**Background**

Owners of private gardens want a lawn that is always short, but many won't lay a boundary wire for it. We need a wire-free robotic lawn mower that works alone through the season and charges itself. It is a middle-priced product: cost matters, but not more than safety and a clean cut.

**Goals**
- Cut a lawn of 1,200 m² completely within 8 hours, charging included.
- Run 3 hours on a charge, from a 25.9 V pack, at an average draw of 43 W.
- Climb slopes of 40%.
- Let the owner set the cut at least from 30 to 50 mm, a few times a season.
- Stay inside the lawn, and notice its edge and obstacles before touching them.
- Keep all wheels on the ground when any one of them meets a hump or hollow of 15 mm.

**Constraints**
- IEC 60335-2-107: a stop control by hand, a safe reaction to lifting, tilting and collision, and a blade that stands within 2 s.
- IP45 for the enclosure of battery and drive electronics; sun, rain and wet grass all season.
- At most 700 mm long, 550 mm wide and 300 mm high, and 13 kg, so that one person can carry it.
- It docks nose first at our existing station, whose two contacts stand 55 mm apart and 70 mm above the ground, and give 29.4 V at 2.3 A.
- 3,000 a year.
- The maker assembles garden machines. It has a general metal workshop, and suppliers for castings, plastics, rubber, sheet metal, machined parts, electronics and catalogue parts.

**Design reasoning**

## What the lawn asks for

**Area.** Wheels of 146 mm at 60 rpm travel 27.5 m/min. A 250 mm cut with 50 mm of overlap gives 0.2 × 27.5 × 60 = 330 m²/h, so 1,200 m² takes 3.6 h. One recharge adds 5 Ah / 2.3 A = 2.2 h: about 6 h in all.

**Slope.** At the 13 kg limit the weight is 128 N. A 40% slope takes 47 N, and rolling in grass about 12 N. Each driven wheel needs 59 × 0.073 / 2 = 2.2 N m.

**Energy.** 25.9 V × 5 Ah = 130 Wh, or 43 W for three hours. The blade motor may draw more than twice that for a while, but not on average.

## Four wheels on a bumpy lawn

| Choice | Taken | Weighed against it | Why that loses |
|---|---|---|---|
| Drive | two rear wheels, two front casters | four driven wheels | two more 0.65 kg gearmotors bring 11.2 kg to 12.5 before their housings, and the wheels scrub the turf in turns |
| Front support | casters on a rocking bumper | casters on the chassis | a stiff chassis lifts a wheel over a hollow |
| Collision | the same bumper slides and swings | a floating cover | keypad and stop button would move with it |
| Cutter | one-piece star blade | disc with pivoting razor blades | gentler on a hit, but the owner replaces them often |
| Cutting height | blade motor slides, turned by a key | motorised lift | a motor and its control for a few settings a season |

The casters stand 268 mm apart. Rocking by 4 degrees each way lets them differ by 268 × tan 4° = 19 mm.

The boundary is kept by satellite positioning. The antenna looks up through the plastic cover, with a steel plate between it and the motors. Four ultrasonic sensors in the forked bumper look ahead and to the sides, and a radar in each fork tip watches the grass.

The mower backs out of its dock, and the bumper doesn't feel a hit from behind. So a fifth ultrasonic sensor looks back from the tub's rear wall, 165 mm above the ground, and the controller keeps the blade standing whenever the mower backs. If the sensor's cone opens by 30 degrees all round, it meets the ground 165 / tan 30° = 286 mm behind the sensor. The outer foot of each tyre lies 210 mm aside and 165 mm down, √(210² + 165²) = 267 mm off the cone's axis, so the cone spans the tyres' tracks from 267 / tan 30° = 462 mm on.

## One shaft for rocking and bumping

A 12 mm shaft slides and turns in two lined bushes. A cross pin in a window of their bracket limits it to 8 mm and 4 degrees. Its spring holds the bumper forward with 26 N. Against it stand about 5 N of caster drag and, uphill, 2.4 kg × 9.81 × 0.37 = 9 N of bumper weight.

A hit on one fork tip must also be felt, so the bumper swings by 3.5 degrees on an upright kingpin. Each centring spring is kept at 105 N, 34 mm off centre, and yields at 3.6 N m. That is 19 N at a tip 190 mm out. Magnets and Hall sensors report both moves.

At full speed 13 kg carries 0.5 × 13 × 0.46² = 1.4 J. The spring takes 0.26 J over its 8 mm; two rubber buffers, which meet the tub after 5 mm, must take most of the rest.

Each caster's spindle falls 6 mm when its wheel leaves the ground, and takes a magnet away from a sealed switch. That is the lift sensor.

## Stopping a steel blade

The star turns at 3,200 rpm, 42 m/s at its tips. Its inertia is about 0.00115 kg m², so stopping it in 2 s takes 0.00115 × 335 / 2 = 0.19 N m. The direct-drive motor is rated at 0.25 N m and can brake it. The stop button opens the relay of the motor supply; a resistor then takes the braking energy.

A shield rides on the motor's cup. Its rim stands 5 mm outside the tips and 4 mm below the blade at every cutting height, with 8 mm slots in front for the grass.

The cup slides on two guide rods. An M8 screw lifts it 35 mm in 28 turns; its 1.25 mm pitch holds without a brake. The body leans 2.5 degrees nose down, so that the front tip cuts and the rear one passes 11 mm higher.

## Wheels and axles

A 42 mm planetary gearmotor gives 2.5 N m, against the 2.2 needed. Its shaft is relieved of the wheel load: a stub axle runs in two 6801 bearings, 20 mm apart. A wheel load of 50 N acts 20 mm outside the outer bearing and loads it with 50 × 40 / 20 = 100 N. Side force on a slope about doubles that; a 6801 stands about 1 kN at rest.

The tyre is hollow, without air. Arches inside brace its 2.1 mm wall.

## Keeping the tub dry

Battery, power board and control board sit in one tub, closed by a lid on a foam cord. Screws that enter it carry sealing washers. The rear sensor's rubber sleeve is 0.5 mm wider than its hole, and seals it. The moving openings each get their own seal:
- a lip seal on each axle and on the blade shaft
- a rubber lip round the sliding cup
- an O-ring on the height screw
- a bellows at the bumper, with a grommet behind it

The bumper is drained instead, and its board is lacquered, with the plugs masked.

## Materials and processes at 3,000 a year

This volume pays for moulds, but not for stamping tools.

| Pieces | Material | Process | What it asks of the shape |
|---|---|---|---|
| Tub, lid, cover, deck, skirts, bumper, shield, stop button | ASA, for the sun | injection moulding | walls near 3 mm, draft, rounded inside corners |
| Rims, wheel discs, motor cup | PA6-GF30 | injection moulding; the cup's seal track is turned | ribs instead of mass |
| Axle and caster housings | PBT-GF30, which hardly swells in the wet | moulding, seats bored | bores open from both ends |
| Caster halves; hoops; caps | PP; PA6; TPE | injection moulding | two like halves make a wheel |
| Tyres; cup seal, bellows, grommet | rubber NR; rubber EPDM | press moulding | must strip off the core |
| Forks, bracket, bridge, strap, ground plane, drive washers | stainless 304 | laser, bending | one thickness each |
| Yoke | S355, coated | laser, bending, reaming | holes masked |
| Shafts, pins, rods, height screw | stainless 303 | turning | round, with few later operations |
| Cross pin | 42CrMo4, hardened | turning | from hexagon bar |
| Blade; blade hub | stainless 420; 6061-T6 | laser, hardening, grinding; turning | flat blank |
| Charging contacts | brass C260 | laser, bending | one bend |
| Springs | stainless 304 | coiling | – |
| Keypad film; its spacer | PET; foam | die cutting | flat, one outline for both |
| Five boards | FR4 | etched, reflowed | – |

Motors, pack, bearings, shaft seals, sensors, antenna, modem and fasteners are bought.

## Leads that move

The blade motor's lead arches over the battery, with slack for the 35 mm of travel. Bumper and charging leads run through the bellows above the shaft, where they bend little, then past the motor cup on either side to the boards.

## Assembly and service

The tub takes the guide rods and the wheel drives, then the cup with its screw, then the pivot bracket. The bumper is built apart, pushed in from the front and locked by the cross pin. Boards and battery follow, then the rear sensor from outside, then the lid with the cover on it. Deck, skirts, shield, blade and wheels come last.

Four screws free the blade, one screw under a cap frees a rear wheel, and six screws from below open the tub, once blade and shield are off the front two. A pull-out key at the back cuts the supply before anyone reaches underneath.

## Check against the brief

| Target | Verdict |
|---|---|
| 1,200 m² in 8 h | about 6 h by calculation; turns and trips to the dock to be tested |
| 3 h at 43 W | only just, and only with new cells: 3 × 43 = 129 of 129.5 Wh. To last as they age, it needs a larger pack; the draw is to be tested in thick grass |
| 40% slope | torque met, 2.2 of 2.5 N m; grip to be tested |
| Cut of 30 to 50 mm | met: 25 to 60 mm at the front tip |
| Clean cut | to be tested: between its slots the shield's rim bends the grass down; if stripes stay, the bars there must be narrower |
| Boundary, lawn edge, obstacles | missed for low obstacles close behind, and for any close behind a wheel; the rest to be tested |
| 15 mm unevenness | met: 19 mm |
| Blade stands in 2 s | missed if the resistor's controller or the motor's electronics fail; otherwise the torque suffices, to be tested |
| Lift, tilt, collision, hand stop | missed for a lift by the tail; the rest provided, except for a hit from behind, which the bumper doesn't feel; to be tested to the standard |
| IP45 | to be tested on the tub; a season of sun and wet grass, on the whole mower |
| 700 × 550 × 300 mm | met: about 610 × 473 × 263 mm |
| 13 kg | met by estimate: 11.2 kg |
| Dock | met: contacts 55 mm apart, flat from 66 to 73 mm up |
| Middle price | not costed; moulds, bought parts and assembly have to be priced before release |

Weak spots still open, to be settled before release:
- Grip on a wet slope: only the rear wheels pull, and they need a friction of at least 0.6. If wet grass gives less, the tyres need deeper lugs, or the battery must move back.
- The buffers have only 3 mm in which to absorb a full-speed hit. The 1.1 J that the spring leaves means about 370 N on average; if rubber and cross pin can't bear the peak, the buffers need more travel.
- The bumper doesn't feel a hit from behind; that is left to the inertial sensor. Nearer than 462 mm, the rear ultrasonic sensor may miss what lies behind a wheel, and nearer than 286 mm anything low; the blade stands then. The tail needs a contact strip for the hit, and low sensors behind the wheels and between them for the rest; the model has none of them.

Weak spots that must go:
- A lift by the tail leaves both casters down, and up to 22 degrees it looks like a 40% slope. The rear needs a lift sensor of its own; how it feels the wheels hang has to be worked out.
- If the controller that manages the brake resistor or the blade motor's own electronics fail, the blade slows less firmly, and may need more than 2 s. The blade needs a brake that works without either; its kind has to be worked out, and the stop must be tested with each of them dead.

The model that follows has neither of these two yet, and isn't to be released without them.

design.py (build123d, millimetres) builds the pieces and their assembly, and ends with product, the parts list, where each made piece names the folder of its shop programs. Its other words: bodies: what moves as one, the first standing still; joins: how the copies of a body hold; joints: a tree, each at 0 in the pose drawn; holds_by: the pair that keeps a setting, or hand, or load; loose: taken away before the rest moves; lifted: off the floor for this move; stops: copies that meet at the end of a range; couples: gears, screws, belts and cables; followers: pushed along until they touch; rolls: how it runs on the floor; springs: their two ends; cables: drawn only; order: each copy with the way it comes from, and how far; show: about six seconds of the product at work; along: threaded on before the wire is fixed; bends: pressed aside as the other moves; in_place: wound, tied or threaded where it sits; yearly: how many are made in a year; spec: the ratings, loads, sizes and flows of such a product; turn: leaves its place by turning; drives: what moves each axis; tools: tool points with their payload. Part 1 of 4:

FILE: design.py
"""Wire-free robotic lawn mower. x is its left, the nose points to -y, and the rear axle stands over the origin.
Chassis and bumper are drawn level; BODY leans them nose down about the rear axle."""

import functools
import math

from build123d import *


# Stance
AXLE_Z = 73  # also the radius of the rear tyres
PITCH = 2.5
WHEEL_X = 178.5
BODY = Pos(0, 0, AXLE_Z) * Rot(PITCH, 0, 0) * Pos(0, 0, -AXLE_Z)
SIDES = (1, -1)

# Mouldings
WALL = 3
DRAFT = 0.6  # on bosses, ribs and bores
COVE, SMALL_COVE = WALL / 2, WALL / 4  # radii of inside corners: between walls, and at ribs and in narrow grooves
PILOT, CLEAR, BOSS = 3.4, 4.6, 8.4  # for 4.2 mm thread-forming screws
SMALL_PILOT, SMALL_CLEAR, SMALL_BOSS = 2.3, 3.2, 6.2  # for 2.9 mm thread-forming screws
SEAL_WASHER = (7, 1)  # captive on each screw that passes into the sealed tub

# Tub and lid. Outlines are the corners (x, y, radius) of the left half, from nose to tail.
NOSE, EAR, SHOULDER, TAIL = [(0, -341, 300), (136, -313, 16)], (140, -268, 16), (155, -113, 18), [(149, 58, 22), (0, 69, 900)]
WAIST = [(92, -263, 12), (95, -154, 14)]
HULL = [*NOSE, EAR, *WAIST, SHOULDER, *TAIL]
BELT = [*NOSE, (*SHOULDER[:2], 120), *TAIL]
HAND_HOLE = [(122, -266, 3), (137, -125.3, 3), *WAIST[::-1]]
HANDLE_CORE = [(125, -266, 1.2), (136.3, -274.5, 1.2), (151.5, -114.5, 1.2), (140.3, -122.4, 1.2)]
FLOOR_Z, BELT_Z, RIM_Z = 112, 170, 187.5
INSIDE_Z = FLOOR_Z + WALL
GROOVE_IN, GROOVE_OUT, GROOVE_Z, CORD_D = 8.5, 3.5, 180.5, 4.8  # for the sealing cord
ARCH = [(97, -60, 0), (145, -92, 0), (200, -92, 0), (200, 90, 0), (97, 90, 0)]
ARCH_TOP = [(157, -41, 0), (166, -47, 0), (200, -47, 0), (200, 90, 0), (157, 90, 0)]
ARCH_Z = 162
TROUGH_X, TROUGH_HALF, TROUGH_CORNER = 97, 32, 14
LID_Z = 206
LID_SCREWS = [(72, -291), (120, -66), (104, 38)]
DECK_SCREWS = [(66, -255), (66, -165), (108, -100)]
COVER_SCREWS = {(106, -296): 211, (76, -178): 227, (96, 22): 214}  # and the height of each seat
VENT, VENT_D = (-58, -48), 12
KEEL_RIB_X, CROSS_RIB_Y, GUIDE_RIB_Y = 27.2, -232, -205
GLAND, GLAND_D = (42, -92), 20  # its body passes the keypad lead's plug
GASKET_T, GASKET_SET = 1.5, 1.25  # flat rubber washers, free and squeezed
TROUGH_FLARE, SAFETY_Z, SAFETY_HOLE = 1.3, 92, 16.5  # the safety key's socket, in the back of the trough
EAR_POCKET = (138, -291, 22, 26, 3)  # x, y, width, length, radius
MODEM, MODEM_AT, MODEM_PITCH, MODEM_Z = (48, 70, 16), (-42, -104), 82, 196

# Cover. Its top is the line (y, z) along the middle, crowned across.
COVER = [(0, -394, 150), (42, -386, 6), (63, -355, 4), (131, -341, 16), (141, -271, 12), (94, -266, 16), (99, -160, 12), (154, -114, 14), (147, 62, 22), (0, 74, 900)]
COVER_LINE = [(-400, 211), (-340, 225.5), (-270, 238), (-160, 250), (-85, 254.5), (-45, 253.5), (-15, 249), (10, 241.5), (27, 234), (36, 231), (46, 230), (60, 230), (80, 230)]
CROWN, COVER_EDGE = 1500, 2.2
SPINE = [(0, -323, 300), (62, -317, 20), (66, -205, 400), (82, 0, 0), (0, 0, 0)]
SPINE_LINE = [(-330, 256), (-220, 258.5), (-120, 258.5), (-60, 256), (-25, 250), (4, 240)]
SPINE_FOOT_Z, SPINE_LEAN, SPINE_EDGE = 222, 7, 4
BLEND_R, BLEND_END, BLEND_SINK = 5, -90, (0.2, 0.2, 0.2, 1.2, 6.5, 12)  # at the spine's foot; how far it sinks at the first points of the cover's line
KEYPAD = Pos(0, -29, 254.5) * Rot(-10, 0, 0)  # the face of the film
KEYPAD_W, KEYPAD_L, KEYPAD_R, TAB_W, TAB_L = 90, 129, 10, 25, 15
CONSOLE_RIM, CONSOLE_LIP = 5, 0.8
FILM_T, SPACER_T, KEY_BOARD_T, WINDOW_T = 0.18, 1.0, 1.0, 0.1  # the film lies 0.2 over the domes
KEYS = [(side * 27, y) for side in SIDES for y in (4, 39)]
LAMPS = [(9.5, 10), (-9.5, 10), (0, 30)]
KEY_PLUG = (0, 48)
RAIN_W, RAIN_Y, RAIN_TOP, RAIN_X, RAIN_Z = 30, 54, 239, 5, 234.5
STOP_Y, STOP_D, STOP_PROUD, STOP_TRAVEL = -49, 39, 6, 2.5
WELL_Z, STEM, STEM_Z, STOP_SEAT_Z, SWITCH_Z = 249.5, 8, 233, 259, 223.2  # the button meets the switch after 0.3, and its own stop first
ANTENNA_Y, ANTENNA_Z, ANTENNA_D, ANTENNA_H, ANTENNA_PCD, GROUND_PLANE = -254, 226, 90, 24, 44, (140, 110, 25)
ANTENNA_RING = (16, 1.5)  # the O-ring round its cable's hole
SWITCH_D, SWITCH_FLANGE, SWITCH_RING, SWITCH_GROOVE, WELL_DRAIN_X = 16, 22, (16, 1.5), (20.2, 1.15), 16.5

# Deck and skirts
SHELF = [(0, -348, 0), (50, -348, 110), (122, -276, 20), (221, -276, 14), (221, -110, 8), (196, -84, 4), (0, -84, 0)]
HUMP_FOOT = [(0, -341, 0), (47, -341, 100), (124, -268, 30), (178, -186, 200), (169, -74, 0), (0, -74, 0)]
HUMP_TOP = [(0, -318, 0), (40, -318, 80), (94, -266, 30), (150, -186, 170), (140, -74, 0), (0, -74, 0)]
SEAM_Z, SHELF_Z, MOUTH_X, CHIN_Z = 64, 87, 134, 81
DECK_WINDOW = (112, 176, -218)  # width, length, middle
DECK_GATE, GATE_POCKET = (0, -114), (10, 0.7)  # the stump of the deck's sprue stands free in a pocket of the tub's floor
COMB_TEETH, COMB_PITCH, COMB_Z = 9, 16, 74
SKIRT = [(140, -275.7, 1), (220.7, -275.7, 14), (220.7, -110, 8), (196, -84.3, 4), (140, -84.3, 1)]
SKIRT_FRONT_Z, SKIRT_REAR_Z = 56, 44
SKIRT_SCREWS = [(206, -258), (208, -185), (200, -106)]

# Wheel drives; along the axle, from the gearbox's face
DRIVE_X = 114
GEARMOTOR_D, GEARMOTOR_L, GEARMOTOR_PCD, GEARMOTOR_PILOT = 42, 92, 35, (25, 2.5)
MOTOR_SHAFT, GEAR_SHAFT_L, GEAR_FLAT, GEAR_FLAT_L = 8, 22, 3, 16
COLLAR_D, COLLAR_BORE, HOUSING_PCD, HOUSING_T, HOUSING_L = 55, 48, 62, 4.2, 56
DRUM_R, DRUM_L = 42, 34  # runs into the rim, and sheds the grass
AXLE_D, AXLE_HEAD, AXLE_START, AXLE_FLATS, AXLE_SHOULDER = 12, 15, 6.5, 9, 58
AXLE_END = 81.4  # 0.1 short of the rim's web: the wheel's washer lands on it, and the screw's load stays in steel
AXLE_SET_SCREWS, DRIVE_WASHER_D, HUB_LAND = (10.5, 17.5), 20, 14
AXLE_BEARINGS, AXLE_SEAL = (22, 42), 49

# Rear wheels; along the axle, from the middle of the tread
TYRE_HALF, BEAD_R, CROWN_R = 31, 48, 68
TYRE_WALL = 2.1  # thin enough to strip off its core
ARCH_T, ARCH_R, ARCH_HALF = 3.5, 66.5, 28  # arches inside the tyre, which run out into its crown: thickness, radius at their top, half their span
CHEVRONS, CHEVRON_HALF, LUG_L, LUG_SWEEP, LUG_START = 24, 12, 9, 20, -10
DISC_R, DISC_T, DISC_PCD, DISC_SCREWS, CAP_D = 53, 3, 72, 8, 44
WEB_Z, KEY_W, KEY_H, RIM_KEYS, APRON_R, RIM_COVE = 14, 5, 2, 4, 25, 1.2

# Blade drive and cutting height
BLADE_Y, BLADE_Z, BLADE_D, BLADE_T, BLADE_PCD, BLADE_BORE = -190, 64, 250, 1.9, 36, 16
BLADE_ROOT, BLADE_TIP, EDGE_FROM, EDGE_ANGLE = 26, 10, 70, 25
HUB_D, HUB_T, HUB_NECK, HUB_H, HUB_SPIGOT, HUB_SEAT, SET_SCREW_Z = 50, 7, 24, 17, 3, 2, 12
CUP_R, CUP_Z, CUP_TOP, EAR_Z, SLEEVE_R, SLEEVE_Z = 37.9, 91.5, 177, 153, 41.5, 122
WIPED_R, WIPED_TOP, LIP_GRIP = 36.8, EAR_Z - 1.5, 0.5  # the part of the cup that slides in the seal
BLADE_MOTOR_Z, BLADE_MOTOR_D, BLADE_MOTOR_L, BLADE_MOTOR_PCD, BLADE_MOTOR_PILOT, BLADE_FLAT = 95, 57, 62, 40, (22, 2), 3.5
RAISE, LOWER = 10, 25  # from a cut of 50 mm
SHIELD_R, SHIELD_T, SHIELD_Z, SHIELD_TOP, SHIELD_HEM, SHIELD_PCD = BLADE_D / 2 + 5, 2.4, 81, 90, BLADE_Z - 4, 61
SHIELD_SLOTS, SHIELD_SLOT_W, SHIELD_SLOT_STEP, KEY_HOLE = 13, 8, 8, 11
RODS, ROD_D, LIFT_SCREW = [(side * 38, BLADE_Y - 38) for side in SIDES], 7.94, (0, BLADE_Y - 54)  # 5/16 in ground bar
NUT_L, NUT_FLANGE, STOP_SLEEVE = 12, (12, 1), (8.2, 12, 13)  # both ends of the height's range are stops of metal on metal
BRIDGE_Z, PLATE_T = EAR_Z + NUT_L + STOP_SLEEVE[2] + RAISE, 2.28
JOURNAL_D, JOURNAL_L, LIFT_HEAD_D, LIFT_HEAD_H, LIFT_TIP_D, END_PLAY = 10, 11, 14, 8, 6.4, 0.35
RING_LEAD, RING_LEAD_ANGLE = 2, 17  # the cone that leads the O-ring into the journal's bore, to ISO 3601-2

# Battery and boards
BATTERY, BATTERY_Y, BATTERY_Z = (140, 75, 45), -101, 118
STRAP_X, STRAP_Z, STRAP_W, STRIP_T = 83, 130, 30, 1.21
PAD, PAD_Z = (120, 25, 3), BATTERY_Z + BATTERY[2] - 1  # foam, squeezed by a third
BOARD_T, POWER_Z, STANDOFF_L = 1.6, 131, 25
POWER_BOARD, POWER_HOLES = (170, 88), [(side * 79, y) for side in SIDES for y in (-39, 39)]
POWER_RESTS = [(side * 16, -POWER_BOARD[1] / 2) for side in SIDES]  # under the plugs
CONTROL_BOARD, CONTROL_Y, STACK_HOLES = (140, 60), 14, [(side * 65, y) for side in SIDES for y in (-11, 39)]
HALL_BOARD, HALL_AT, HALL_X = (62, 13), (0, -261, 126), 26
BUMPER_BOARD, BUMPER_BOARD_AT, BUMPER_BOARD_X = (92, 30), (0, -419, 180), 41.5
POWER_PLUGS = {"key": (-68, -37), "right motor": (-51, -36), "blade": (-20, -35), "battery": (9, -37), "charge": (23, -37), "left motor": (46, -36), "stop": (66, -37), "link": (79, 12)}
CONTROL_PLUGS = {"modem": (-53, -24), "bumper": (-37, -24), "hall": (-23, -24), "antenna": (-2, -24), "rear": (20, -24), "keypad": (44, -24), "link": (55, 2)}
BUMPER_PLUGS = {"right side": -31, "right front": -21, "link": -10.5, "right radar": 0.8, "left radar": 11.2, "left front": 21, "left side": 31}  # x
LIFT_PLUG_Y = -8.8  # at both ends of the bumper board
HALL_PLUG, KEY_PLUGS = (-14, 0), {"control": (-3.6, KEY_PLUG[1]), "rain": (9, KEY_PLUG[1])}

# Gimbal
PIVOT_Z, PIVOT_D, PIVOT_NOSE, PIVOT_TAIL, TAIL_D, SHIM_Y = 139, 12, -400, -263, 10, -298
SHIFT, ROCK, SWING = 8, 4, 3.5
BUFFER_X, BUFFER_Y, BUFFER_D, BUFFER_H, BUFFER_STEM = 108, -324.5, 16, 10, (10, 8)  # they meet the tub after 5 mm of shift or 2.4 degrees of swing
BRACKET_Z, BRACKET_FRONT, BRACKET_REAR, BRACKET_W, LEG_W = 118, -316, -270, 50, 24
BRACKET_BOLTS = [(side * 18.5, y) for side in SIDES for y in (-301, -285)]
CROSS_PIN_Y, CROSS_PIN_D, CROSS_PIN_L, CROSS_PIN_HEAD = -304, 4.7, 29, (7.938, 5)
KINGPIN_Y, KINGPIN_D, YOKE_Y, YOKE_HALF, YOKE_W, YOKE_SPAN, MAGNET_Y = -392, 6, -379, 17, 20, 84, -416
YOKE_T, YOKE_ARM = 3.42, 17.6
YOKE_PLAY = 0.9  # the mower's weight keeps the bent yoke on the lower bush, and this room lies under the upper one
CENTRING_X, CENTRING_D, MAGNET, SWING_MAGNET = 34, 10, (6, 3), (10, 12)
BOLT_D, BOLT_L, BOLT_HEAD, BOLT_THREAD_L = 6, 25, (10, 4.5), 9.5  # ISO 7379 shoulder screws, which keep the centring springs loaded
STOP_WIRE, BUMP_WIRE, CENTRING_WIRE = 0.9, 1.3, 1.8  # of the springs
BELLOWS_REAR, BELLOWS_FRONT, BELLOWS_R, CUFF_R, CUFF_L, FOLDS, THROAT_D = -328, -361, 30, 22.5, 6, 4, 39
CUFF_T, TIE = 1.6, (3.6, 1.2)  # a cable tie on each cuff: width, thickness
THROAT_CABLES = {"link": (-13, 10.8, 3.5), "plus": (11.7, 12.4, 2.2), "minus": (14.8, 9.8, 2.2)}  # x, height over the shaft, diameter

# Bumper
BAND = [(0, -470, 200), (65, -452, 4), (68, -444, 1), (94, -441, 2), (136, -488, 8), (145, -521, 6), (190, -535, 10), (238, -520, 10), (215, -379, 3), (206, -378, 1), (199, -326, 18), (130, -343, 100), (66, -356, 100), (0, -356, 0)]
BAND_Z, BAND_TOP, SKIN = 151.5, 173.5, 3
BROW = [(0, -453, 200), (56, -442, 5), (79, -358.6, 5), (0, -358.6, 0)]
CHEEK = [(0, -436, 0), (62, -434, 300), (146, -419, 5), (152, -342, 5), (70, -360, 60), (0, -360, 0)]
FORK_LID = [(152, -512, 4), (189, -523, 8), (223, -514, 5), (195, -331, 14), (140, -349, 4), (128, -420, 4)]
BROW_Z, CHEEK_Z, FORK_LID_Z, POD_Z, ROOF_Z = 194.7, 191.3, 181, 214.5, 210.5
POD_FOOT = [(203, -448, 4), (188.5, -337, 6), (136, -350, 4), (139, -371, 4), (125, -398, 4), (136, -431, 6)]
POD_ROOF = [(202, -447.3, 4), (188.3, -346, 5), (153.5, -356, 4), (154.5, -378, 4), (143, -399, 4), (150, -434, 6)]
FRONT_EYE = Pos(163, -427.5, 198.5) * Rot(0, 0, -28) * Rot(76, 0, 0)  # z along the beam
SIDE_EYE = Pos(187, -376, 199.3) * Rot(0, 0, 97.5) * Rot(88.5, 0, 0)
REAR_EYE = Pos(0, 57.1, 163) * Rot(-92.2, 0, 0)  # square to the tub's rear wall
EYE_D, EYE_FLANGE, EYE_DEPTH, SCOOP_X = 16, 19, 5, 190
CARRIER = [(0, -431, 500), (197, -420, 8), (193, -388, 8), (171, -375, 6), (167, -352, 8), (125, -352, 30), (62, -361, 40), (0, -361, 0)]
KEEL_Z, KEEL_X, CARRIER_Z, CARRIER_TOP = 112, 78, 126, BAND_TOP - SKIN
POST_X, POST_Y, POST_W, POST_L, POST_Z, TOOTH_X = 27.5, -426, 20, 32, 81, 69
POST_GUSSET, SPOUT = [(26, -439, 0), (34, -439, 0), (47, -429, 0), (47, -418, 0), (26, -418, 0)], (44, -416)
CONTACT_W, CONTACT_SCREW_Y = 7, -428
BUMPER_SCREWS = [(58, -411), (95, -373), (177, -403)]
RADAR_WELL, RADAR_WELL_AT, RADAR_AT, RADAR, RADAR_Z, RADAR_PITCH, TIP_SCREW = (50, 56), (182, -481), (182, -473), (40, 26, 8), 165, 30, (184, -499)
CABLE_SLOT, DAM_H = (-16, -393), 3
LIFT_SENSOR, LIFT_SENSOR_PITCH, LIFT_SENSOR_Y = (23, 7, 6), 14, -394  # over each caster's spindle
WING = [(206.6, -378, 0.6), (216, -378, 1), (220.6, -369, 6), (220.6, -271, 7), (171, -271, 7), (171, -317, 14), (160, -335.1, 0.6), (181, -329.9, 0.6), (181, -283, 1), (209.8, -283, 1), (209.8, -365, 2)]
WING_CORE = [(210.2, -375.3, 0.8), (214.4, -375.3, 1), (216.5, -369, 4), (216.5, -274, 3), (174, -274, 3), (174, -316.5, 10), (166, -330.6, 0.6), (178.2, -327.6, 1), (178.2, -280.2, 2), (212.5, -280.2, 2), (212.5, -365, 4)]
WING_FLOOR = [(184, -376, 3), (211, -376, 0), (211, -282, 0), (180, -282, 0), (180, -334, 0)]
WING_Z, WING_TOP, WING_SCREWS = BAND_Z - WALL, 172.5, [(194, -367), (187, -343)]
FLAP, FLAP_X = [(-364, WING_Z + 1, 0), (-356, 85, 7), (-315, 85, 7), (-313, 131, 12), (-287, 131, 1), (-286, WING_Z + 1, 0)], 218.3

# Casters; from the floor under the spindle, x toward the outside
CASTER_X, CASTER_Y, TRAIL, CASTER_R, CASTER_HALF, CASTER_GROOVES, CASTER_PCD = 134, -396, 27, 40, 21, 16, 54
FORK_T, FORK_Z, FORK_KNEE, FORK_LEG, FORK_ANGLE = 3.04, 87, -21, -37, 55
PIN_D, PIN_COLLAR, PIN_HEX, PIN_COLLAR_L, PIN_SPAN, PIN_THREAD_L, PIN_END = 8, 12, 12.7, 17.5, 33, 11, 2.5
CASTER_DROP, LIFT_MAGNET = 6, (5, 3)  # each spindle falls so far when its wheel leaves the ground
CASTER_SCREWS = [(-21, -10), (-18, 10), (21, -10), (18, 10)]  # fits one way round only
CASTER_FLANGE = (58, 34, 4)
HOOP = [(-46, 0, 0), (-46, -53, 12), (45, -53, 12), (45, 0, 0), (35, 0, 0), (35, -41, 4), (-36, -41, 4), (-36, 0, 0)]
HOOP_Z, HOOP_MID, HOOP_TOP, HOOP_T, HOOP_PITCH = 36, 42, 49, 4.4, 34
HOOP_CHEEK = [(-34, 37, 0), (-8, 36.5, 40), (27, 23, 30), (56, 42, 10), (54, 64, 5), (44, 64, 3), (42, 50, 10), (15, 50, 12), (14, 99, 3), (-13, 99, 3), (-14, 48, 12), (-34, 47, 0)]
HOOP_EYE = [(-8, 37, 0), (8, 33, 10), (27, 26, 16), (52, 34, 6), (52, 47, 6), (27, 55, 16), (6, 49, 10), (-8, 47, 0)]
CASTER_SEAT = (BODY * Pos(0, CASTER_Y, CARRIER_Z)).position  # where the spindle passes the carrier's floor

# Ball bearings: bore, outside, width, diameter of the inner ring
B608, B6801 = (8, 22, 7, 12.5), (12, 21, 5, 14.9)
SEAT_GRIP, WHEEL_GRIP, CLIP_PLAY = 0.07, 0.1, 0.15  # of a bored seat on the outer ring, in a housing and in a caster wheel; between the inner ring and its circlip


# ---------------------------------------------------------------- features


def tan(angle):
    return math.tan(math.radians(angle))


def paired(spots):
    return [(side * x, y) for x, y in spots for side in SIDES]


def circled(diameter, count, start=0):
    return [tuple(Vector(diameter / 2, 0).rotate(Axis.Z, start + k * 360 / count))[:2] for k in range(count)]


def whole(half):
    """A symmetric outline from its left half; a point on the centre line without a radius is no corner."""
    return [c for c in half if c[0] or c[2]] + [(-x, y, r) for x, y, r in half[::-1] if x]


def oblong(x, y, width, length, radius):
    return [(x + a * width / 2, y + b * length / 2, radius) for a, b in ((-1, -1), (1, -1), (1, 1), (-1, 1))]


def turns(corners):
    """Each corner of an outline with its radius, and the directions into and out of it."""
    points = [Vector(x, y) for x, y, _ in corners]
    return [(p, c[2], (p - points[k - 1]).normalized(), (points[(k + 1) % len(points)] - p).normalized()) for k, (p, c) in enumerate(zip(points, corners))]


def inset(corners, by):
    """The outline (anticlockwise) moved inward."""
    moved = []
    for point, radius, into, out in turns(corners):
        point += Vector(-into.Y - out.Y, into.X + out.X) * (by / (1 + into.dot(out)))
        moved.append((point.X, point.Y, radius and max(radius - math.copysign(1, into.cross(out).Z) * by, 0.4)))
    return moved


def eased(corners, least):
    """The outline (anticlockwise) with no proud corner tighter than this radius."""
    return [(point.X, point.Y, radius and max(radius, least * (into.cross(out).Z > 0))) for point, radius, into, out in turns(corners)]


def edges_of(corners, z=0):
    """The straights and arcs of an outline, each as its points and an arc's centre."""
    bends, up = [], Vector(0, 0, z)
    for point, radius, into, out in turns(corners):
        half = math.acos(min(into.dot(out), 1)) / 2
        reach, inward = radius * math.tan(half), (out - into).normalized()
        centre = point + up + inward * (radius / math.cos(half))
        bends.append(([point + up - into * reach, centre - inward * radius, point + up + out * reach], centre if radius else None))
    runs = [([a[0][2], b[0][0]], None) for a, b in zip(bends, bends[1:] + bends[:1])]
    return [edge for bend, run in zip(bends, runs) for edge in ([bend, run] if bend[1] is not None else [run])]


def curve(points):
    return Edge.make_line(*points) if len(points) == 2 else Edge.make_three_point_arc(*points)


def outline(corners, z=0):
    return Face(Wire([curve(points) for points, _ in edges_of(corners, z)]))


def lofted(*levels):
    """A solid through outlines at several heights: (corners, z), ..."""
    faces, rings = [outline(*levels[0]), outline(*levels[-1])], [edges_of(*level) for level in levels]
    for low, high in zip(rings, rings[1:]):
        for (a, centre), (b, above) in zip(low, high):
            if centre is None and (a[1] - a[0]).normalized().cross((b[1] - b[0]).normalized()).length < 1e-9:
                faces.append(Face(Wire.make_polygon([a[0], a[1], b[1], b[0]])))
            elif centre is not None and math.hypot(centre.X - above.X, centre.Y - above.Y) < 1e-8:
                sweep = (a[0] - centre).cross(a[1] - centre)
                faces.append(Face.revolve(Edge.make_line(a[0], b[0]), (a[0] - centre).get_angle(a[2] - centre), Axis(centre, sweep)))
            else:
                faces.append(Face.make_surface_from_curves(curve(a), curve(b)))
    return Solid(Shell(faces)).fix()


def drafted(corners, *steps):
    """An outline extruded with draft and chamfers: (z, inset), ..."""
    return lofted(*[(inset(corners, by), z) for z, by in steps])


def tapered(corners, root, tip, draft=DRAFT):
    return drafted(corners, (root, 0), (tip, abs(tip - root) * tan(draft)))


def rounded(solid, radius):
    """The solid with the edges of its top rounded."""
    return solid.fillet(radius, solid.faces().sort_by(Axis.Z)[-1].edges())


def creases(part, way):
    """The edges along which two faces meet at an angle: hollow (1) or proud (-1)."""
    normals, found = {}, ShapeList()
    for face in part.faces():
        for edge in face.edges():
            normal = face.normal_at(edge @ 0.5)
            if way * normals.setdefault(edge, normal).cross(normal).dot(edge % 0.5) > 0.3:
                found.append(edge)
    return found


def inside_corners(part, *heights):
    """A part's hollow corners; with heights, those that lie level at one of them."""
    level = lambda edge: any(all(abs((edge @ t).Z - z) < 0.01 for t in (0, 0.5, 1)) for z in heights)
    return creases(part, 1).filter_by(lambda edge: not heights or level(edge))


def blunted(core, low, high, radius=COVE):
    """A core with its corners between two heights rounded: it leaves round inside corners in the moulding."""
    return core.solid().fillet(radius, creases(core, -1).filter_by(lambda edge: all(low <= (edge @ t).Z <= high for t in (0, 1))))


def rib(a, b, root, tip, thickness=2):
    along = Vector(*b) - Vector(*a)
    place = Pos((Vector(*a) + Vector(*b)) / 2) * Rot(0, 0, math.degrees(math.atan2(along.Y, along.X)))
    return tapered(oblong(0, 0, along.length, thickness, 0), root, tip).moved(place)


def turned(profile, x=0, y=0):
    """A profile (radius, z) revolved about an upright axis; a third figure rounds that corner."""
    section = Face(Wire.make_polygon([(r, 0, z) for r, z, *_ in profile]))
    for r, z, radius in (corner for corner in profile if len(corner) == 3):
        section = section.fillet_2d(radius, section.vertices().sort_by_distance((r, 0, z))[:1])
    return Solid.revolve(section, 360, Axis.Z).moved(Pos(x, y))


def pegs(spots, root, tip, diameter, draft=DRAFT):
    """Round bosses or core pins; the diameter is that at the tip."""
    return [turned([(0, root), (diameter / 2 + abs(tip - root) * tan(draft), root), (diameter / 2, tip), (0, tip)], *spot) for spot in spots]


def bores(spots, start, end, diameter):
    return pegs(spots, start, end, diameter, draft=0)


def pilots(spots, mouth, end, diameter=PILOT, land=0.8):
    """Cored holes for thread-forming screws and bushes: a lead-in, a straight land, and draft beyond."""
    way, r, taper = math.copysign(1, end - mouth), diameter / 2, (abs(end - mouth) - land) * tan(DRAFT)
    seat = [(r, mouth + way * depth) for depth in sorted({0.8, land})]
    return [turned([(0, mouth - way), (r + 0.5, mouth - way), (r + 0.5, mouth), *seat, (r - taper, end), (0, end)], *spot) for spot in spots]


def block(x0, x1, y0, y1, z0, z1):
    return Solid.make_box(x1 - x0, y1 - y0, z1 - z0, Plane((x0, y0, z0)))


def mirrored(solids):
    return [copy for solid in solids for copy in (solid, solid.mirror(Plane.YZ))]


def placed(place, solids):
    return [solid.moved(place) for solid in solids]


def allowance(angle, radius, thickness):
    return math.radians(abs(angle)) * (radius + k_factor(radius, thickness) * thickness)


def k_factor(radius, thickness):
    return 0.38 if radius <= thickness else 0.43 if radius <= 3 * thickness else 0.5


def bend_lines(start, legs, angles, radius, thickness):
    """The bends (x in the flat, angle, radius) of a strip whose legs are measured to its outside corners, and where it ends."""
    bends, x, back = [], start, 0
    for leg, angle in zip(legs, angles):
        setback, arc = (radius + thickness) * tan(abs(angle) / 2), allowance(angle, radius, thickness)
        x += leg - back - setback + arc
        bends.append((x - arc / 2, angle, radius))
        back = setback
    return bends, x + legs[-1] - back


def folded(flat, thickness, bends):
    """The solids of a blank folded about lines along y. The part at x = 0 stays flat."""
    solids, place, start, base = [], Location(), -500, None
    for x, angle, radius in [*bends, (500, 0, 0)]:
        arc = allowance(angle, radius, thickness)
        end = x - arc / 2
        solids += [Solid.extrude(face, (0, 0, thickness)).moved(place) for face in flat.intersect(block(start, end, -500, 500, -1, 1)).faces()]
        base = place if start < 0 < end else base
        if angle:
            axis = Axis((end, 0, thickness + radius if angle > 0 else -radius), (0, -math.copysign(1, angle), 0))
            for line in flat.intersect(Edge.make_line((x, -500), (x, 500))).edges():
                solids.append(Solid.revolve(Face.extrude(line.moved(Pos(end - x, 0)), (0, 0, thickness)), abs(angle), axis).moved(place))
            place = place * Pos(axis.position) * Rot(0, -angle, 0) * Pos(-axis.position) * Pos(-arc, 0)
        start = end + arc
    return placed(base.inverse(), solids)


def toward(x, y, z, direction):
    """The place at a point whose z points that way."""
    return Pos(x, y, z) * {"+x": Rot(0, 90, 0), "-x": Rot(0, -90, 0), "+y": Rot(-90, 0, 0), "-y": Rot(90, 0, 0), "+z": Rot(0, 0, 0), "-z": Rot(180, 0, 0)}[direction]


ALONG_X = Location(Plane.YZ)  # an outline (y, z), extruded along x
DRIVES = [toward(DRIVE_X, 0, AXLE_Z, "+x"), toward(-DRIVE_X, 0, AXLE_Z, "-x")]
THROAT = toward(0, 0, PIVOT_Z, "+y")  # z is the body's y
TROUGH_LEAN = math.degrees(math.atan2(TROUGH_FLARE, FLOOR_Z + 6 - AXLE_Z + TROUGH_HALF))
SAFETY = Pos(0, TROUGH_HALF + (SAFETY_Z - AXLE_Z + TROUGH_HALF) * tan(TROUGH_LEAN), SAFETY_Z) * Rot(-90 - TROUGH_LEAN, 0, 0)  # z points out of the wall


# ---------------------------------------------------------------- tub, lid and cover


@functools.cache
def tub_body(depth=0.0):
    """The tub below its belt; with a depth, what lies so far inside its skin."""
    lean, low = GROOVE_IN + depth, FLOOR_Z + depth
    shift = lambda corners: [(x - 0.6 * depth, y - 0.5 * depth, r) for x, y, r in corners]
    arch = lofted((shift(ARCH), FLOOR_Z - 1 + 0.8 * depth), (shift(ARCH_TOP), ARCH_Z + 0.8 * depth))
    half, bottom, corner = TROUGH_HALF - depth, AXLE_Z - TROUGH_HALF + depth, TROUGH_CORNER - depth
    section = [(-half, bottom, corner), (half, bottom, corner), (half + TROUGH_FLARE, FLOOR_Z + 6, 0), (-half - TROUGH_FLARE, FLOOR_Z + 6, 0)]
    trough = drafted(section, (-TROUGH_X, 0), (TROUGH_X, 0)).moved(ALONG_X) & tapered(oblong(0, 0, 2 * (TROUGH_X - depth - 1.5), 100, 0), FLOOR_Z + 6, bottom - 1, 1)
    with BuildPart() as body:
        add(drafted(whole(HULL), (low, lean + 5.5 - 0.6 * depth), (FLOOR_Z + 3 + 0.4 * depth, lean + 2.8), (RIM_Z + bool(depth), lean)))
        add(mirrored([arch]), mode=Mode.SUBTRACT)
        add(trough)
    return body.part


def groove(low, high, outer, inner, draft):
    """A ring that follows the hull between two insets."""
    return drafted(whole(HULL), (low, outer + draft), (high, outer)) - drafted(whole(HULL), (low, inner - draft), (high, inner))


def screw_towers(spots, foot, top):
    """Hollow towers that bring a screw's head close to the joint, and their bores."""
    return pegs(spots, foot, top, 13.6), pegs(spots, foot - 1, top - WALL, 9.2) + bores(spots, top - WALL - 1, top + 1, CLEAR)


def tub_ports():
    """The bores for the two gearmotors and the gimbal."""
    motor = pegs([(0, 0)], 1, TROUGH_X - DRIVE_X - 8, COLLAR_BORE - 0.5)[0]
    return [motor.moved(drive) for drive in DRIVES] + placed(THROAT, pegs([(0, 0)], BELLOWS_REAR - CUFF_L - 1, BELLOWS_REAR + 10, THROAT_D))


def journal_bore():
    """For the height screw. Both edges of its lead-in are rounded, so that the O-ring enters whole."""
    r, top = JOURNAL_D / 2, FLOOR_Z + JOURNAL_L + 1
    mouth = [(r + 2, FLOOR_Z - 1), (r + 2, FLOOR_Z), (r + RING_LEAD * tan(RING_LEAD_ANGLE), FLOOR_Z, 0.3), (r, FLOOR_Z + RING_LEAD, 1)]
    return turned([(0, FLOOR_Z - 1), *mouth, (r, top), (0, top)], *LIFT_SCREW)


def floor_ribs():
    """They carry the gimbal's moment from its bolts to the walls, and back the nose where the buffers meet it. The tall one has a fork that keeps the cables off the moving cup.."""
    x, root, low, step = KEEL_RIB_X, INSIDE_Z - 1.5, HALL_AT[2] - 0.5, BRACKET_REAR - 1
    keel = [rib((x, BELLOWS_REAR - 2), (x, step), root, PIVOT_Z - 4, 2.4), rib((x, step - 3), (x, CROSS_RIB_Y + 1.2), root, low, 2.4), rib((x, CROSS_RIB_Y), (TROUGH_X, CROSS_RIB_Y), root, low, 2.4)]
    guide = rib((SLEEVE_R + 3.3, GUIDE_RIB_Y), (TROUGH_X, GUIDE_RIB_Y), root, 168, 2.8) - tapered(oblong(55, GUIDE_RIB_Y, 13, 10, 0), 169, 153)
    return [*keel, guide, rib((BUFFER_X - 3, NOSE[1][1]), (BUFFER_X - 3, EAR[1]), root, PIVOT_Z + 14, 2.4)]


@functools.cache
def tub_moulding():
    towers, tower_bores = screw_towers(paired(LID_SCREWS), FLOOR_Z, RIM_Z)
    wall_x = TROUGH_X - DRIVE_X - 4
    hall = paired([(HALL_X, HALL_AT[1])])
    strap = paired([(STRAP_X, BATTERY_Y)])
    with BuildPart() as tub:
        # belt with the two handles, cored from below
        add(drafted(whole(BELT), (BELT_Z, 0.6), (RIM_Z, 0)))
        add(drafted(whole(HULL), (BELT_Z - 1, GROOVE_OUT - 0.2), (GROOVE_Z - WALL, GROOVE_OUT)), mode=Mode.SUBTRACT)
        add(mirrored([drafted(HAND_HOLE, (BELT_Z - 1, -0.6), (RIM_Z + 1, 0))]), mode=Mode.SUBTRACT)
        add(mirrored([rounded(tapered(HANDLE_CORE, BELT_Z - 1, RIM_Z - WALL, 1), SMALL_COVE)]), mode=Mode.SUBTRACT)
        add(tub_body())
        fillet(inside_corners(tub.part, FLOOR_Z, GROOVE_Z - WALL), COVE)
        # collars for the drives and the bellows
        for drive in DRIVES:
            lobes = [rib(*circled(HOUSING_PCD + BOSS, 2, angle), wall_x, 0, BOSS + 0.4) for angle in (45, 135)]
            add(placed(drive, pegs([(0, 0)], wall_x, 0, COLLAR_D) + lobes))
        add(placed(THROAT, pegs([(0, 0)], BELLOWS_REAR + 7, BELLOWS_REAR - CUFF_L, 2 * CUFF_R)))
        fillet(inside_corners(tub.part), SMALL_COVE)
        add(block(-BELLOWS_R + 5, BELLOWS_R - 5, NOSE[0][1], BELLOWS_REAR, BELT_Z - 1, GROOVE_Z - WALL), mode=Mode.SUBTRACT)  # over the bellows
        add(blunted(tub_body(WALL), 0, RIM_Z), mode=Mode.SUBTRACT)
        add(blunted(groove(GROOVE_Z, RIM_Z + 1, GROOVE_OUT - 0.1, GROOVE_IN + 0.1, 0.15), 0, RIM_Z, SMALL_COVE), mode=Mode.SUBTRACT)
        # towers, bosses and ribs
        add(pegs([(0, BLADE_Y)], FLOOR_Z + 1, SLEEVE_Z, 2 * SLEEVE_R))
        add(mirrored([stiffener & tub_body(1.0) for stiffener in floor_ribs()]))
        front, rear, end = BATTERY_Y - BATTERY[1] / 2 - 1.5, BATTERY_Y + BATTERY[1] / 2 + 1.5, BATTERY[0] / 2 - 22
        add(mirrored([rib((end, front), (end, rear), FLOOR_Z + 1, BATTERY_Z)] + [rib((end - 16, y), (end + 16, y), FLOOR_Z + 1, BATTERY_Z + 10) for y in (front, rear)]))
        fillet(inside_corners(tub.part).filter_by_position(Axis.Z, INSIDE_Z - 1, BELT_Z - 2), SMALL_COVE)
        shell = set(tub.edges())
        add([tower & tub_body(1.0) for tower in towers] + pegs([LIFT_SCREW], FLOOR_Z + 1, FLOOR_Z + JOURNAL_L, JOURNAL_D + 6))
        add(pegs(paired(DECK_SCREWS), FLOOR_Z + 1, FLOOR_Z + 17, BOSS) + pegs(strap, FLOOR_Z + 1, STRAP_Z, BOSS) + pegs(BRACKET_BOLTS, FLOOR_Z + 1, BRACKET_Z, 10))
        add(pegs(POWER_RESTS, FLOOR_Z + 1, POWER_Z, 4) + pegs(POWER_HOLES, FLOOR_Z + 1, POWER_Z, SMALL_BOSS))
        add(mirrored([rib((bolt, y), (KEEL_RIB_X, y), FLOOR_Z + 1, BRACKET_Z, 6) for bolt, y in BRACKET_BOLTS if bolt > 0]))
        fillet([root for root in inside_corners(tub.part) if root not in shell], SMALL_COVE)
        add(pegs(RODS, FLOOR_Z + 1, EAR_Z - LOWER - 1, ROD_D + 6) + pegs(hall, FLOOR_Z + 1, HALL_AT[2], SMALL_BOSS))
        # holes
        add(tower_bores + pegs([(0, BLADE_Y)], FLOOR_Z - 1, SLEEVE_Z + 1, 2 * CUP_R + 0.6), mode=Mode.SUBTRACT)
        add(pilots(RODS, EAR_Z - LOWER - 1, INSIDE_Z, ROD_D + 0.3) + [journal_bore()], mode=Mode.SUBTRACT)
        add(bores(RODS + BRACKET_BOLTS, FLOOR_Z - 1, BRACKET_Z + 1, 4.5) + bores([VENT], FLOOR_Z - 1, INSIDE_Z + 1, VENT_D), mode=Mode.SUBTRACT)
        add(pilots(paired(DECK_SCREWS), FLOOR_Z, FLOOR_Z + 14.5) + pilots(strap, STRAP_Z, INSIDE_Z - 0.5), mode=Mode.SUBTRACT)
        add(pegs([DECK_GATE], FLOOR_Z - 1, FLOOR_Z + GATE_POCKET[1], GATE_POCKET[0], 70), mode=Mode.SUBTRACT)
        add(tapered(oblong(0, 65, EYE_FLANGE + 5, 10, 0), BELT_Z - 1, BELT_Z + 5, 1), mode=Mode.SUBTRACT)  # lets the rear sensor in under the belt
        add(pilots(POWER_HOLES, POWER_Z, INSIDE_Z, SMALL_PILOT) + pilots(hall, HALL_AT[2], INSIDE_Z, SMALL_PILOT), mode=Mode.SUBTRACT)
        add(tub_ports() + [hole for drive in DRIVES for hole in placed(drive, pilots(circled(HOUSING_PCD, 4, 45), 0, wall_x + 3))], mode=Mode.SUBTRACT)
    return tub.part


def make_tub():
    with BuildPart() as tub:
        add(tub_moulding())
        add(placed(SAFETY, bores([(0, 0)], 1, -WALL - 1, SAFETY_HOLE)) + placed(REAR_EYE, bores([(0, 0)], 1, -WALL - 2, EYE_D)), mode=Mode.SUBTRACT)
    return tub.part


def crowned(line, drop=0.0):
    """All that lies under a line (y, z), swept across the mower on the cover's crown."""
    points = [Vector(0, y, z - drop) for y, z in line]
    corners = [points[-1], Vector(0, points[-1].Y, FLOOR_Z), Vector(0, points[0].Y, FLOOR_Z), points[0]]
    section = Face(Wire([Edge.make_spline(points), *[Edge.make_line(a, b) for a, b in zip(corners, corners[1:])]]))
    axis = Axis((0, 0, 250 - CROWN), (0, 1, 0))
    return Solid.revolve(section.rotate(axis, -9), 18, axis)


def cover_height(x, y):
    line = Edge.make_spline([(0, *point) for point in COVER_LINE])
    return min((line @ (k / 2000) for k in range(2001)), key=lambda point: abs(point.Y - y)).Z - x * x / (2 * CROWN)


def under_cover(drop):
    return crowned(COVER_LINE, drop)


ANTENNA_SCREWS = [(x, y + ANTENNA_Y) for x, y in circled(ANTENNA_PCD, 3, 90)]
MODEM_SCREWS = [(MODEM_AT[0], MODEM_AT[1] + side * MODEM_PITCH / 2) for side in SIDES]


@functools.cache
def make_lid():
    hull = whole(HULL)
    turrets = [((0, STOP_Y), SWITCH_Z, 38), ((0, ANTENNA_Y), ANTENNA_Z - STRIP_T, 70)]
    pockets = lambda low, high: mirrored([drafted(oblong(*EAR_POCKET), (LID_Z - 2, low), (256, high))])
    with BuildPart() as lid:
        add(drafted(hull, (LID_Z - 1, 4.6), (255, 5.1)).cut(*pockets(0, -0.6)) - drafted(hull, (LID_Z - 1, 7.9), (255, 7.4)).cut(*pockets(-3.4, -2.8)))
        add(under_cover(WALL), mode=Mode.INTERSECT)
        add(tapered(oblong(0, NOSE[0][1] + 12, 6, 12, 0), 250, LID_Z - 2), mode=Mode.SUBTRACT)  # lets out the rain that passes the stop button
        add(drafted(hull, (RIM_Z, 0), (LID_Z - 1.2, 0.4), (LID_Z, 1.6)))
        add(drafted(hull, (RIM_Z - 1, 2.3), (LID_Z - WALL, 2.6)), mode=Mode.SUBTRACT)
        add(groove(GROOVE_Z + 0.7 * CORD_D, LID_Z - 1, 4.6, 7.4, 0.25))  # tongue on the sealing cord
        add(pegs(paired(LID_SCREWS), LID_Z - 1, RIM_Z, BOSS))
        fillet(inside_corners(lid.part, LID_Z - WALL), SMALL_COVE)
        for spot, top, diameter in turrets:
            add(pegs([spot], LID_Z - 1, top, diameter, 3))
            add(rounded(pegs([spot], LID_Z - WALL - 1, top - WALL, diameter - 2 * WALL + 0.3, 3)[0], COVE), mode=Mode.SUBTRACT)
        for spot, seat in COVER_SCREWS.items():
            towers, tower_bores = screw_towers(paired([spot]), LID_Z - WALL, seat)
            add(towers)
            add(tower_bores, mode=Mode.SUBTRACT)
        fillet(inside_corners(lid.part, LID_Z), COVE)
        add(pegs(MODEM_SCREWS, LID_Z - 1, MODEM_Z, SMALL_BOSS))
        add(pilots(paired(LID_SCREWS), RIM_Z, LID_Z - 2.5), mode=Mode.SUBTRACT)
        add(bores([(0, STOP_Y)], SWITCH_Z - SWITCH_GROOVE[1], SWITCH_Z + 1, SWITCH_GROOVE[0]), mode=Mode.SUBTRACT)  # for the switch's O-ring
        add(bores([(0, STOP_Y)], LID_Z, SWITCH_Z + 1, SWITCH_D + 0.2) + bores(ANTENNA_SCREWS, LID_Z, ANTENNA_Z, 4.5) + bores([(0, ANTENNA_Y)], LID_Z, ANTENNA_Z, 12), mode=Mode.SUBTRACT)
        add(bores([GLAND], LID_Z - WALL - 1, LID_Z + 1, GLAND_D + 0.2) + pilots(MODEM_SCREWS, MODEM_Z, LID_Z - 2, SMALL_PILOT), mode=Mode.SUBTRACT)
    return lid.part


def ground_plane_blank():
    """Shields the antenna from the motors."""
    with BuildSketch() as blank:
        RectangleRounded(*GROUND_PLANE)
        Circle(ANTENNA_RING[0] / 2 + ANTENNA_RING[1] + 0.3, mode=Mode.SUBTRACT)
        with Locations(*circled(ANTENNA_PCD, 3, 90)):
            Circle(2.25, mode=Mode.SUBTRACT)
    return blank.face()


def make_ground_plane():
    with BuildPart() as plate:
        extrude(ground_plane_blank(), STRIP_T, dir=(0, 0, 1))
    return plate.part


def keypad_outline(by=0.0):
    front = -KEYPAD_L / 2
    tab = [(-TAB_W / 2, front, 1), (-TAB_W / 2, front + TAB_L, 4), (TAB_W / 2, front + TAB_L, 4), (TAB_W / 2, front, 1)]
    corners = oblong(0, 0, KEYPAD_W, KEYPAD_L, KEYPAD_R)
    return inset([corners[0], *tab, *corners[1:]], by)


def under_keypad(height):
    return block(-100, 100, -100, 100, -80, height).moved(KEYPAD)


def in_plan(corners):
    """An outline on the keypad's slope, seen from above."""
    return [(x, (KEYPAD * Pos(x, y)).position.Y, r) for x, y, r in corners]


KEYPAD_T = FILM_T + SPACER_T + KEY_BOARD_T


def spine_walls(depth=0.0):
    return drafted(whole(SPINE), (SPINE_FOOT_Z, depth), (262, depth + (262 - SPINE_FOOT_Z) * tan(SPINE_LEAN)))


def spine_blend():
    """Rounds the spine's foot, and sinks into the cover where the spine runs out."""
    window = block(-90, 90, SPINE[0][1] - 12, BLEND_END, SPINE_FOOT_Z, 270)
    ground, walls = crowned([(y, z - sink) for (y, z), sink in zip(COVER_LINE, BLEND_SINK)]) & window, spine_walls() & window
    joined = ground + walls
    foot = [edge for edge in new_edges(ground, walls, combined=joined) if edge.center().Y < BLEND_END - 1 and edge.center().Z > SPINE_FOOT_Z + 1]
    return joined.fillet(BLEND_R, foot) & crowned(SPINE_LINE, SPINE_EDGE - 0.2)


@functools.cache
def cover_body(depth=0.0):
    """All that lies under the cover, with its spine, console and rain block; with a depth, it runs on past the edge."""
    plate = under_cover(depth)
    spine = spine_walls(depth) & crowned(SPINE_LINE, depth)
    console = in_plan(oblong(0, 0, KEYPAD_W + 2 * CONSOLE_RIM, KEYPAD_L + 2 * CONSOLE_RIM, KEYPAD_R + CONSOLE_RIM))
    console = drafted(console, (220, depth - 4), (275, depth + 1)) & under_keypad(CONSOLE_LIP - depth * (CONSOLE_LIP + KEYPAD_T + 2.2) / WALL)
    rain = drafted(oblong(0, RAIN_Y - 12 - depth / 2, RAIN_W, 24 - depth, 4), (220, depth - 0.5), (RAIN_TOP - depth, depth))
    crest = lambda solid: solid.faces().filter_by(lambda face: face.normal_at().Z > 0.9).edges()
    if depth == WALL:
        spine, console = spine.fillet(COVE, [edge for edge in crest(spine) if edge.center().Y < -5]), console.fillet(COVE, crest(console))
    if not depth:
        plate = plate & drafted(whole(COVER), (190, -0.4), (280, 0.6))
        plate, console, rain = plate.fillet(COVER_EDGE, crest(plate)), console.fillet(2, crest(console)), rain.fillet(1.2, crest(rain))
        spine = spine.fillet(SPINE_EDGE, [edge for edge in crest(spine) if edge.center().Y < -1])
        joined = plate + console
        return joined.fillet(3, new_edges(plate, console, combined=joined)).fuse(spine, rain) + spine_blend()
    return plate.fuse(spine, console, rain)


def rain_holes():
    return placed(toward(0, 0, RAIN_Z, "+y"), bores(paired([(RAIN_X, 0)]), RAIN_Y - 7, RAIN_Y + 2, SMALL_PILOT))

@functools.cache
def make_cover():
    stop = [(0, STOP_Y)]
    tab = in_plan(oblong(0, (TAB_L - KEYPAD_L) / 2 - 2, TAB_W - 6, TAB_L - 2, 2))
    with BuildPart() as cover:
        add(cover_body())
        add(cover_body(WALL), mode=Mode.SUBTRACT)
        add(tapered(in_plan(keypad_outline(-0.5)), 275, 232) - under_keypad(-KEYPAD_T), mode=Mode.SUBTRACT)
        add(tapered(tab, 245, 270, 1) & under_keypad(-2), mode=Mode.SUBTRACT)
        add(tapered(in_plan(oblong(*KEY_PLUG, 28, 14, 2)), 232, 250), mode=Mode.SUBTRACT)
        # drains in the console's rim and behind the rain block
        add(placed(KEYPAD, [block(x - 0.6, x + 0.6, KEYPAD_L / 2 - 1, KEYPAD_L, 0, 3) for x in (-30, 30)]), mode=Mode.SUBTRACT)
        add(drafted(oblong(0, RAIN_Y + 16, 2, 28, 0.8), (COVER_LINE[-1][1] - 0.9, 0), (COVER_LINE[-1][1] + 1, -2)), mode=Mode.SUBTRACT)
        # well and guide of the stop button, and the bosses
        add(pegs(stop, 262, WELL_Z - 2.5, STOP_D + 5.5)[0] & under_keypad(-KEYPAD_T - 1))
        add(tapered(oblong(*stop[0], STEM + 5.4, STEM + 5.4, 3.5), WELL_Z - 1, STEM_Z))
        add(pegs([(x, y + STOP_Y) for x, y in circled(30, 3, 90)], WELL_Z - 1, SWITCH_Z, 4))  # stand round the switch, and take a hard push past it
        add(pegs(stop, 270, WELL_Z, STOP_D + 0.8), mode=Mode.SUBTRACT)
        add(bores(paired([(WELL_DRAIN_X, STOP_Y)]), WELL_Z - 4, WELL_Z + 1, 4), mode=Mode.SUBTRACT)  # lead the rain past the switch
        add(tapered(oblong(*stop[0], STEM + 0.8, STEM + 0.8, 1.5), WELL_Z + 1, STEM_Z - 1), mode=Mode.SUBTRACT)
        add([boss & under_cover(WALL / 2) for spot, seat in COVER_SCREWS.items() for boss in pegs(paired([spot]), cover_height(*spot) + 2, seat, BOSS - 0.4)])
        add([hole for spot, seat in COVER_SCREWS.items() for hole in pilots(paired([spot]), seat, cover_height(*spot) - WALL - 0.5)], mode=Mode.SUBTRACT)
        add(rain_holes(), mode=Mode.SUBTRACT)
    return cover.part


STOP_ON_KEYPAD = (0, (STOP_Y - KEYPAD.position.Y) / math.cos(math.radians(KEYPAD.orientation.X)))


def keypad_layer(holes):
    """The outline that film, spacer and board share, with holes (x, y, diameter)."""
    with BuildSketch() as layer:
        add(outline(keypad_outline(0.3)))
        for x, y, diameter in [(*STOP_ON_KEYPAD, STOP_D + 3), *holes]:
            with Locations((x, y)):
                Circle(diameter / 2, mode=Mode.SUBTRACT)
    return layer.sketch


FILM_HOLES = [(*lamp, 3.2) for lamp in LAMPS]
SPACER_HOLES = [(*key, 15) for key in KEYS] + [(*lamp, 9) for lamp in LAMPS]


def make_keypad_film():
    with BuildPart() as film:
        extrude(keypad_layer(FILM_HOLES), FILM_T, dir=(0, 0, 1))
    return film.part


def make_keypad_spacer():
    with BuildPart() as spacer:
        extrude(keypad_layer(SPACER_HOLES), SPACER_T, dir=(0, 0, 1))
    return spacer.part


def make_keypad_board():
    with BuildPart() as board:
        extrude(keypad_layer([]), KEY_BOARD_T, dir=(0, 0, 1))
    return board.part


def make_stop_button():
    stop, skirt = [(0, STOP_Y)], WELL_Z + STOP_TRAVEL
    with BuildPart() as button:
        add(pegs(stop, skirt, 272, STOP_D - 0.7, 1))
        add(under_keypad(STOP_PROUD), mode=Mode.INTERSECT)
        fillet(button.faces().filter_by(GeomType.PLANE).sort_by(Axis.Z)[-1].edges(), 3)
        add(blunted(pegs(stop, skirt - 1, 272, STOP_D - 5.5, 1)[0] & under_keypad(STOP_PROUD - 2.4), skirt, 272, 1.2), mode=Mode.SUBTRACT)
        seat = turned([(5.9, STOP_SEAT_Z), (7.4, STOP_SEAT_Z), (7.5, 266), (5.8, 266)], *stop[0])  # for the spring
        stem = tapered(oblong(*stop[0], STEM + 0.55, STEM + 0.55, 2), 266, STEM_Z)  # square, so that the cap can't turn
        add([solid & under_keypad(STOP_PROUD - 1) for solid in (seat, stem)])
        add(pilots(stop, STEM_Z, STOP_SEAT_Z + 1), mode=Mode.SUBTRACT)
    return button.part


# ---------------------------------------------------------------- deck


@functools.cache
def deck_body(depth=0.0):
    hump = lofted((inset(whole(HUMP_FOOT), 0.6 * depth), SHELF_Z - depth), (inset(whole(HUMP_TOP), 0.6 * depth), FLOOR_Z - depth))
    with BuildPart() as body:
        add(hump & tapered(oblong(0, SHELF[-1][1] - 200, 400, 391 - 2 * depth, 0), SHELF_Z - 5, FLOOR_Z + 1, 2))
        add(drafted(eased(whole(SHELF), 2.5 * depth), (SEAM_Z - bool(depth), depth), (SHELF_Z - 3.5 - 0.4 * depth, depth + 0.5), (SHELF_Z - depth, 4 + 0.4 * depth)))
    return body.part


def deck_mouths():
    """The grass comes in under the comb; the blade's shield passes through the rear wall."""
    front = drafted(oblong(0, -315, 2 * MOUTH_X, 100, 0), (SEAM_Z - 1, 0), (COMB_Z, 4))
    slots = [tapered(oblong((k - COMB_TEETH / 2) * COMB_PITCH, -335, COMB_PITCH / 2, 50, 0), COMB_Z - 1, CHIN_Z, 5) for k in range(1, COMB_TEETH)]
    return [front, *slots, tapered(oblong(0, SHELF[-1][1] - 4, 2 * MOUTH_X, 20, 0), SEAM_Z - 1, FLOOR_Z - WALL, 3)]


@functools.cache
def make_deck():
    window_w, window_l, window_y = DECK_WINDOW
    with BuildPart() as deck:
        add(deck_body())
        fillet(inside_corners(deck.part, SHELF_Z).filter_by_position(Axis.Y, SHELF[0][1], SHELF[-1][1] - 8), SMALL_COVE)
        add(blunted(deck_body(WALL), SEAM_Z, FLOOR_Z), mode=Mode.SUBTRACT)
        add(deck_mouths(), mode=Mode.SUBTRACT)
        add(pegs(paired(SKIRT_SCREWS), SHELF_Z - 1, SEAM_Z, BOSS))
        fillet(inside_corners(deck.part, SHELF_Z - WALL), SMALL_COVE)
        add(pilots(paired(SKIRT_SCREWS), SEAM_Z, SHELF_Z - WALL) + bores(paired(DECK_SCREWS), FLOOR_Z - WALL - 1, FLOOR_Z + 1, CLEAR), mode=Mode.SUBTRACT)
        add(bores(paired(LID_SCREWS[:1]), SHELF_Z - WALL - 1, FLOOR_Z + 1, 11), mode=Mode.SUBTRACT)  # to reach the lid's front screws
        add(tapered(oblong(0, window_y, window_w, window_l, 34), FLOOR_Z + 1, FLOOR_Z - WALL - 3), mode=Mode.SUBTRACT)
    return deck.part


def skirt_hollow(depth):
    return drafted(eased([(120, *SKIRT[0][1:]), *SKIRT[1:4], (120, *SKIRT[4][1:])], 2 * depth), (SKIRT_REAR_Z - 5, depth), (SEAM_Z - depth, depth + 0.5))


@functools.cache
def make_skirt_left():
    front, rear = SKIRT[0][1] - 1, SKIRT[-1][1] + 1
    with BuildPart() as skirt:
        add(drafted(SKIRT, (SKIRT_REAR_Z - 1, 0.5), (SEAM_Z, 0)))
        add(rounded(skirt_hollow(WALL), COVE), mode=Mode.SUBTRACT)
        add(tapered(oblong(150, (front + rear) / 2, 80, rear - front - 26, 24), SEAM_Z + 1, SEAM_Z - WALL - 1), mode=Mode.SUBTRACT)  # room for the grass
        add(drafted([(front, 30, 0), (rear, 30, 0), (rear, SKIRT_REAR_Z, 0), (front, SKIRT_FRONT_Z, 0)], (100, 0), (240, 0)).moved(ALONG_X), mode=Mode.SUBTRACT)
        add(bores(SKIRT_SCREWS, SEAM_Z - WALL - 1, SEAM_Z + 1, CLEAR), mode=Mode.SUBTRACT)
    return skirt.part


def make_skirt_right():
    return mirror(make_skirt_left(), Plane.YZ)


# ---------------------------------------------------------------- bumper


@functools.cache
def carrier_body(depth=0.0):
    top, x = CARRIER_TOP + bool(depth), KEEL_X - depth / 2
    relief = [(x, KEEL_Z - 1 + depth / 2, 0), (240, KEEL_Z - 1, 0), (240, CARRIER_Z + depth, 0), (x + 10, CARRIER_Z + depth, 0)]
    post = drafted(oblong(POST_X, POST_Y, POST_W, POST_L, 8), (POST_Z + depth, 4 + 0.4 * depth), (POST_Z + 3 + 0.4 * depth, 1 + depth), (top, depth))
    with BuildPart() as body:
        add(drafted(whole(CARRIER), (KEEL_Z + depth, 1.2 + depth), (top, depth)))
        add(mirrored([drafted(relief, (300, 0), (460, 0)).moved(Rot(90, 0, 0))]), mode=Mode.SUBTRACT)
        add(mirrored([post, drafted(POST_GUSSET, (KEEL_Z + 2 + depth, 1 + depth), (top, depth))]))
    return body.part


CASTER_BOSSES = paired([(CASTER_X + dx, CASTER_Y + dy) for dx, dy in CASTER_SCREWS])
YOKE_FACE, BOLT_Y = YOKE_Y - YOKE_T, YOKE_Y - BOLT_L
BUFFERS = paired([(BUFFER_X, 0)])
KINGPIN_SEATS = (PIVOT_Z - YOKE_HALF - 1, PIVOT_Z + YOKE_HALF + 1 + YOKE_PLAY)


def carrier_port():
    return pegs([(0, 0)], BELLOWS_FRONT + CUFF_L + 1, BELLOWS_FRONT - 8, THROAT_D)[0].moved(THROAT * Rot(0, 0, 90))


def buffer_seats():
    return placed(THROAT, pilots(BUFFERS, BUFFER_Y, BUFFER_Y - 30, BUFFER_STEM[0] - 0.6))
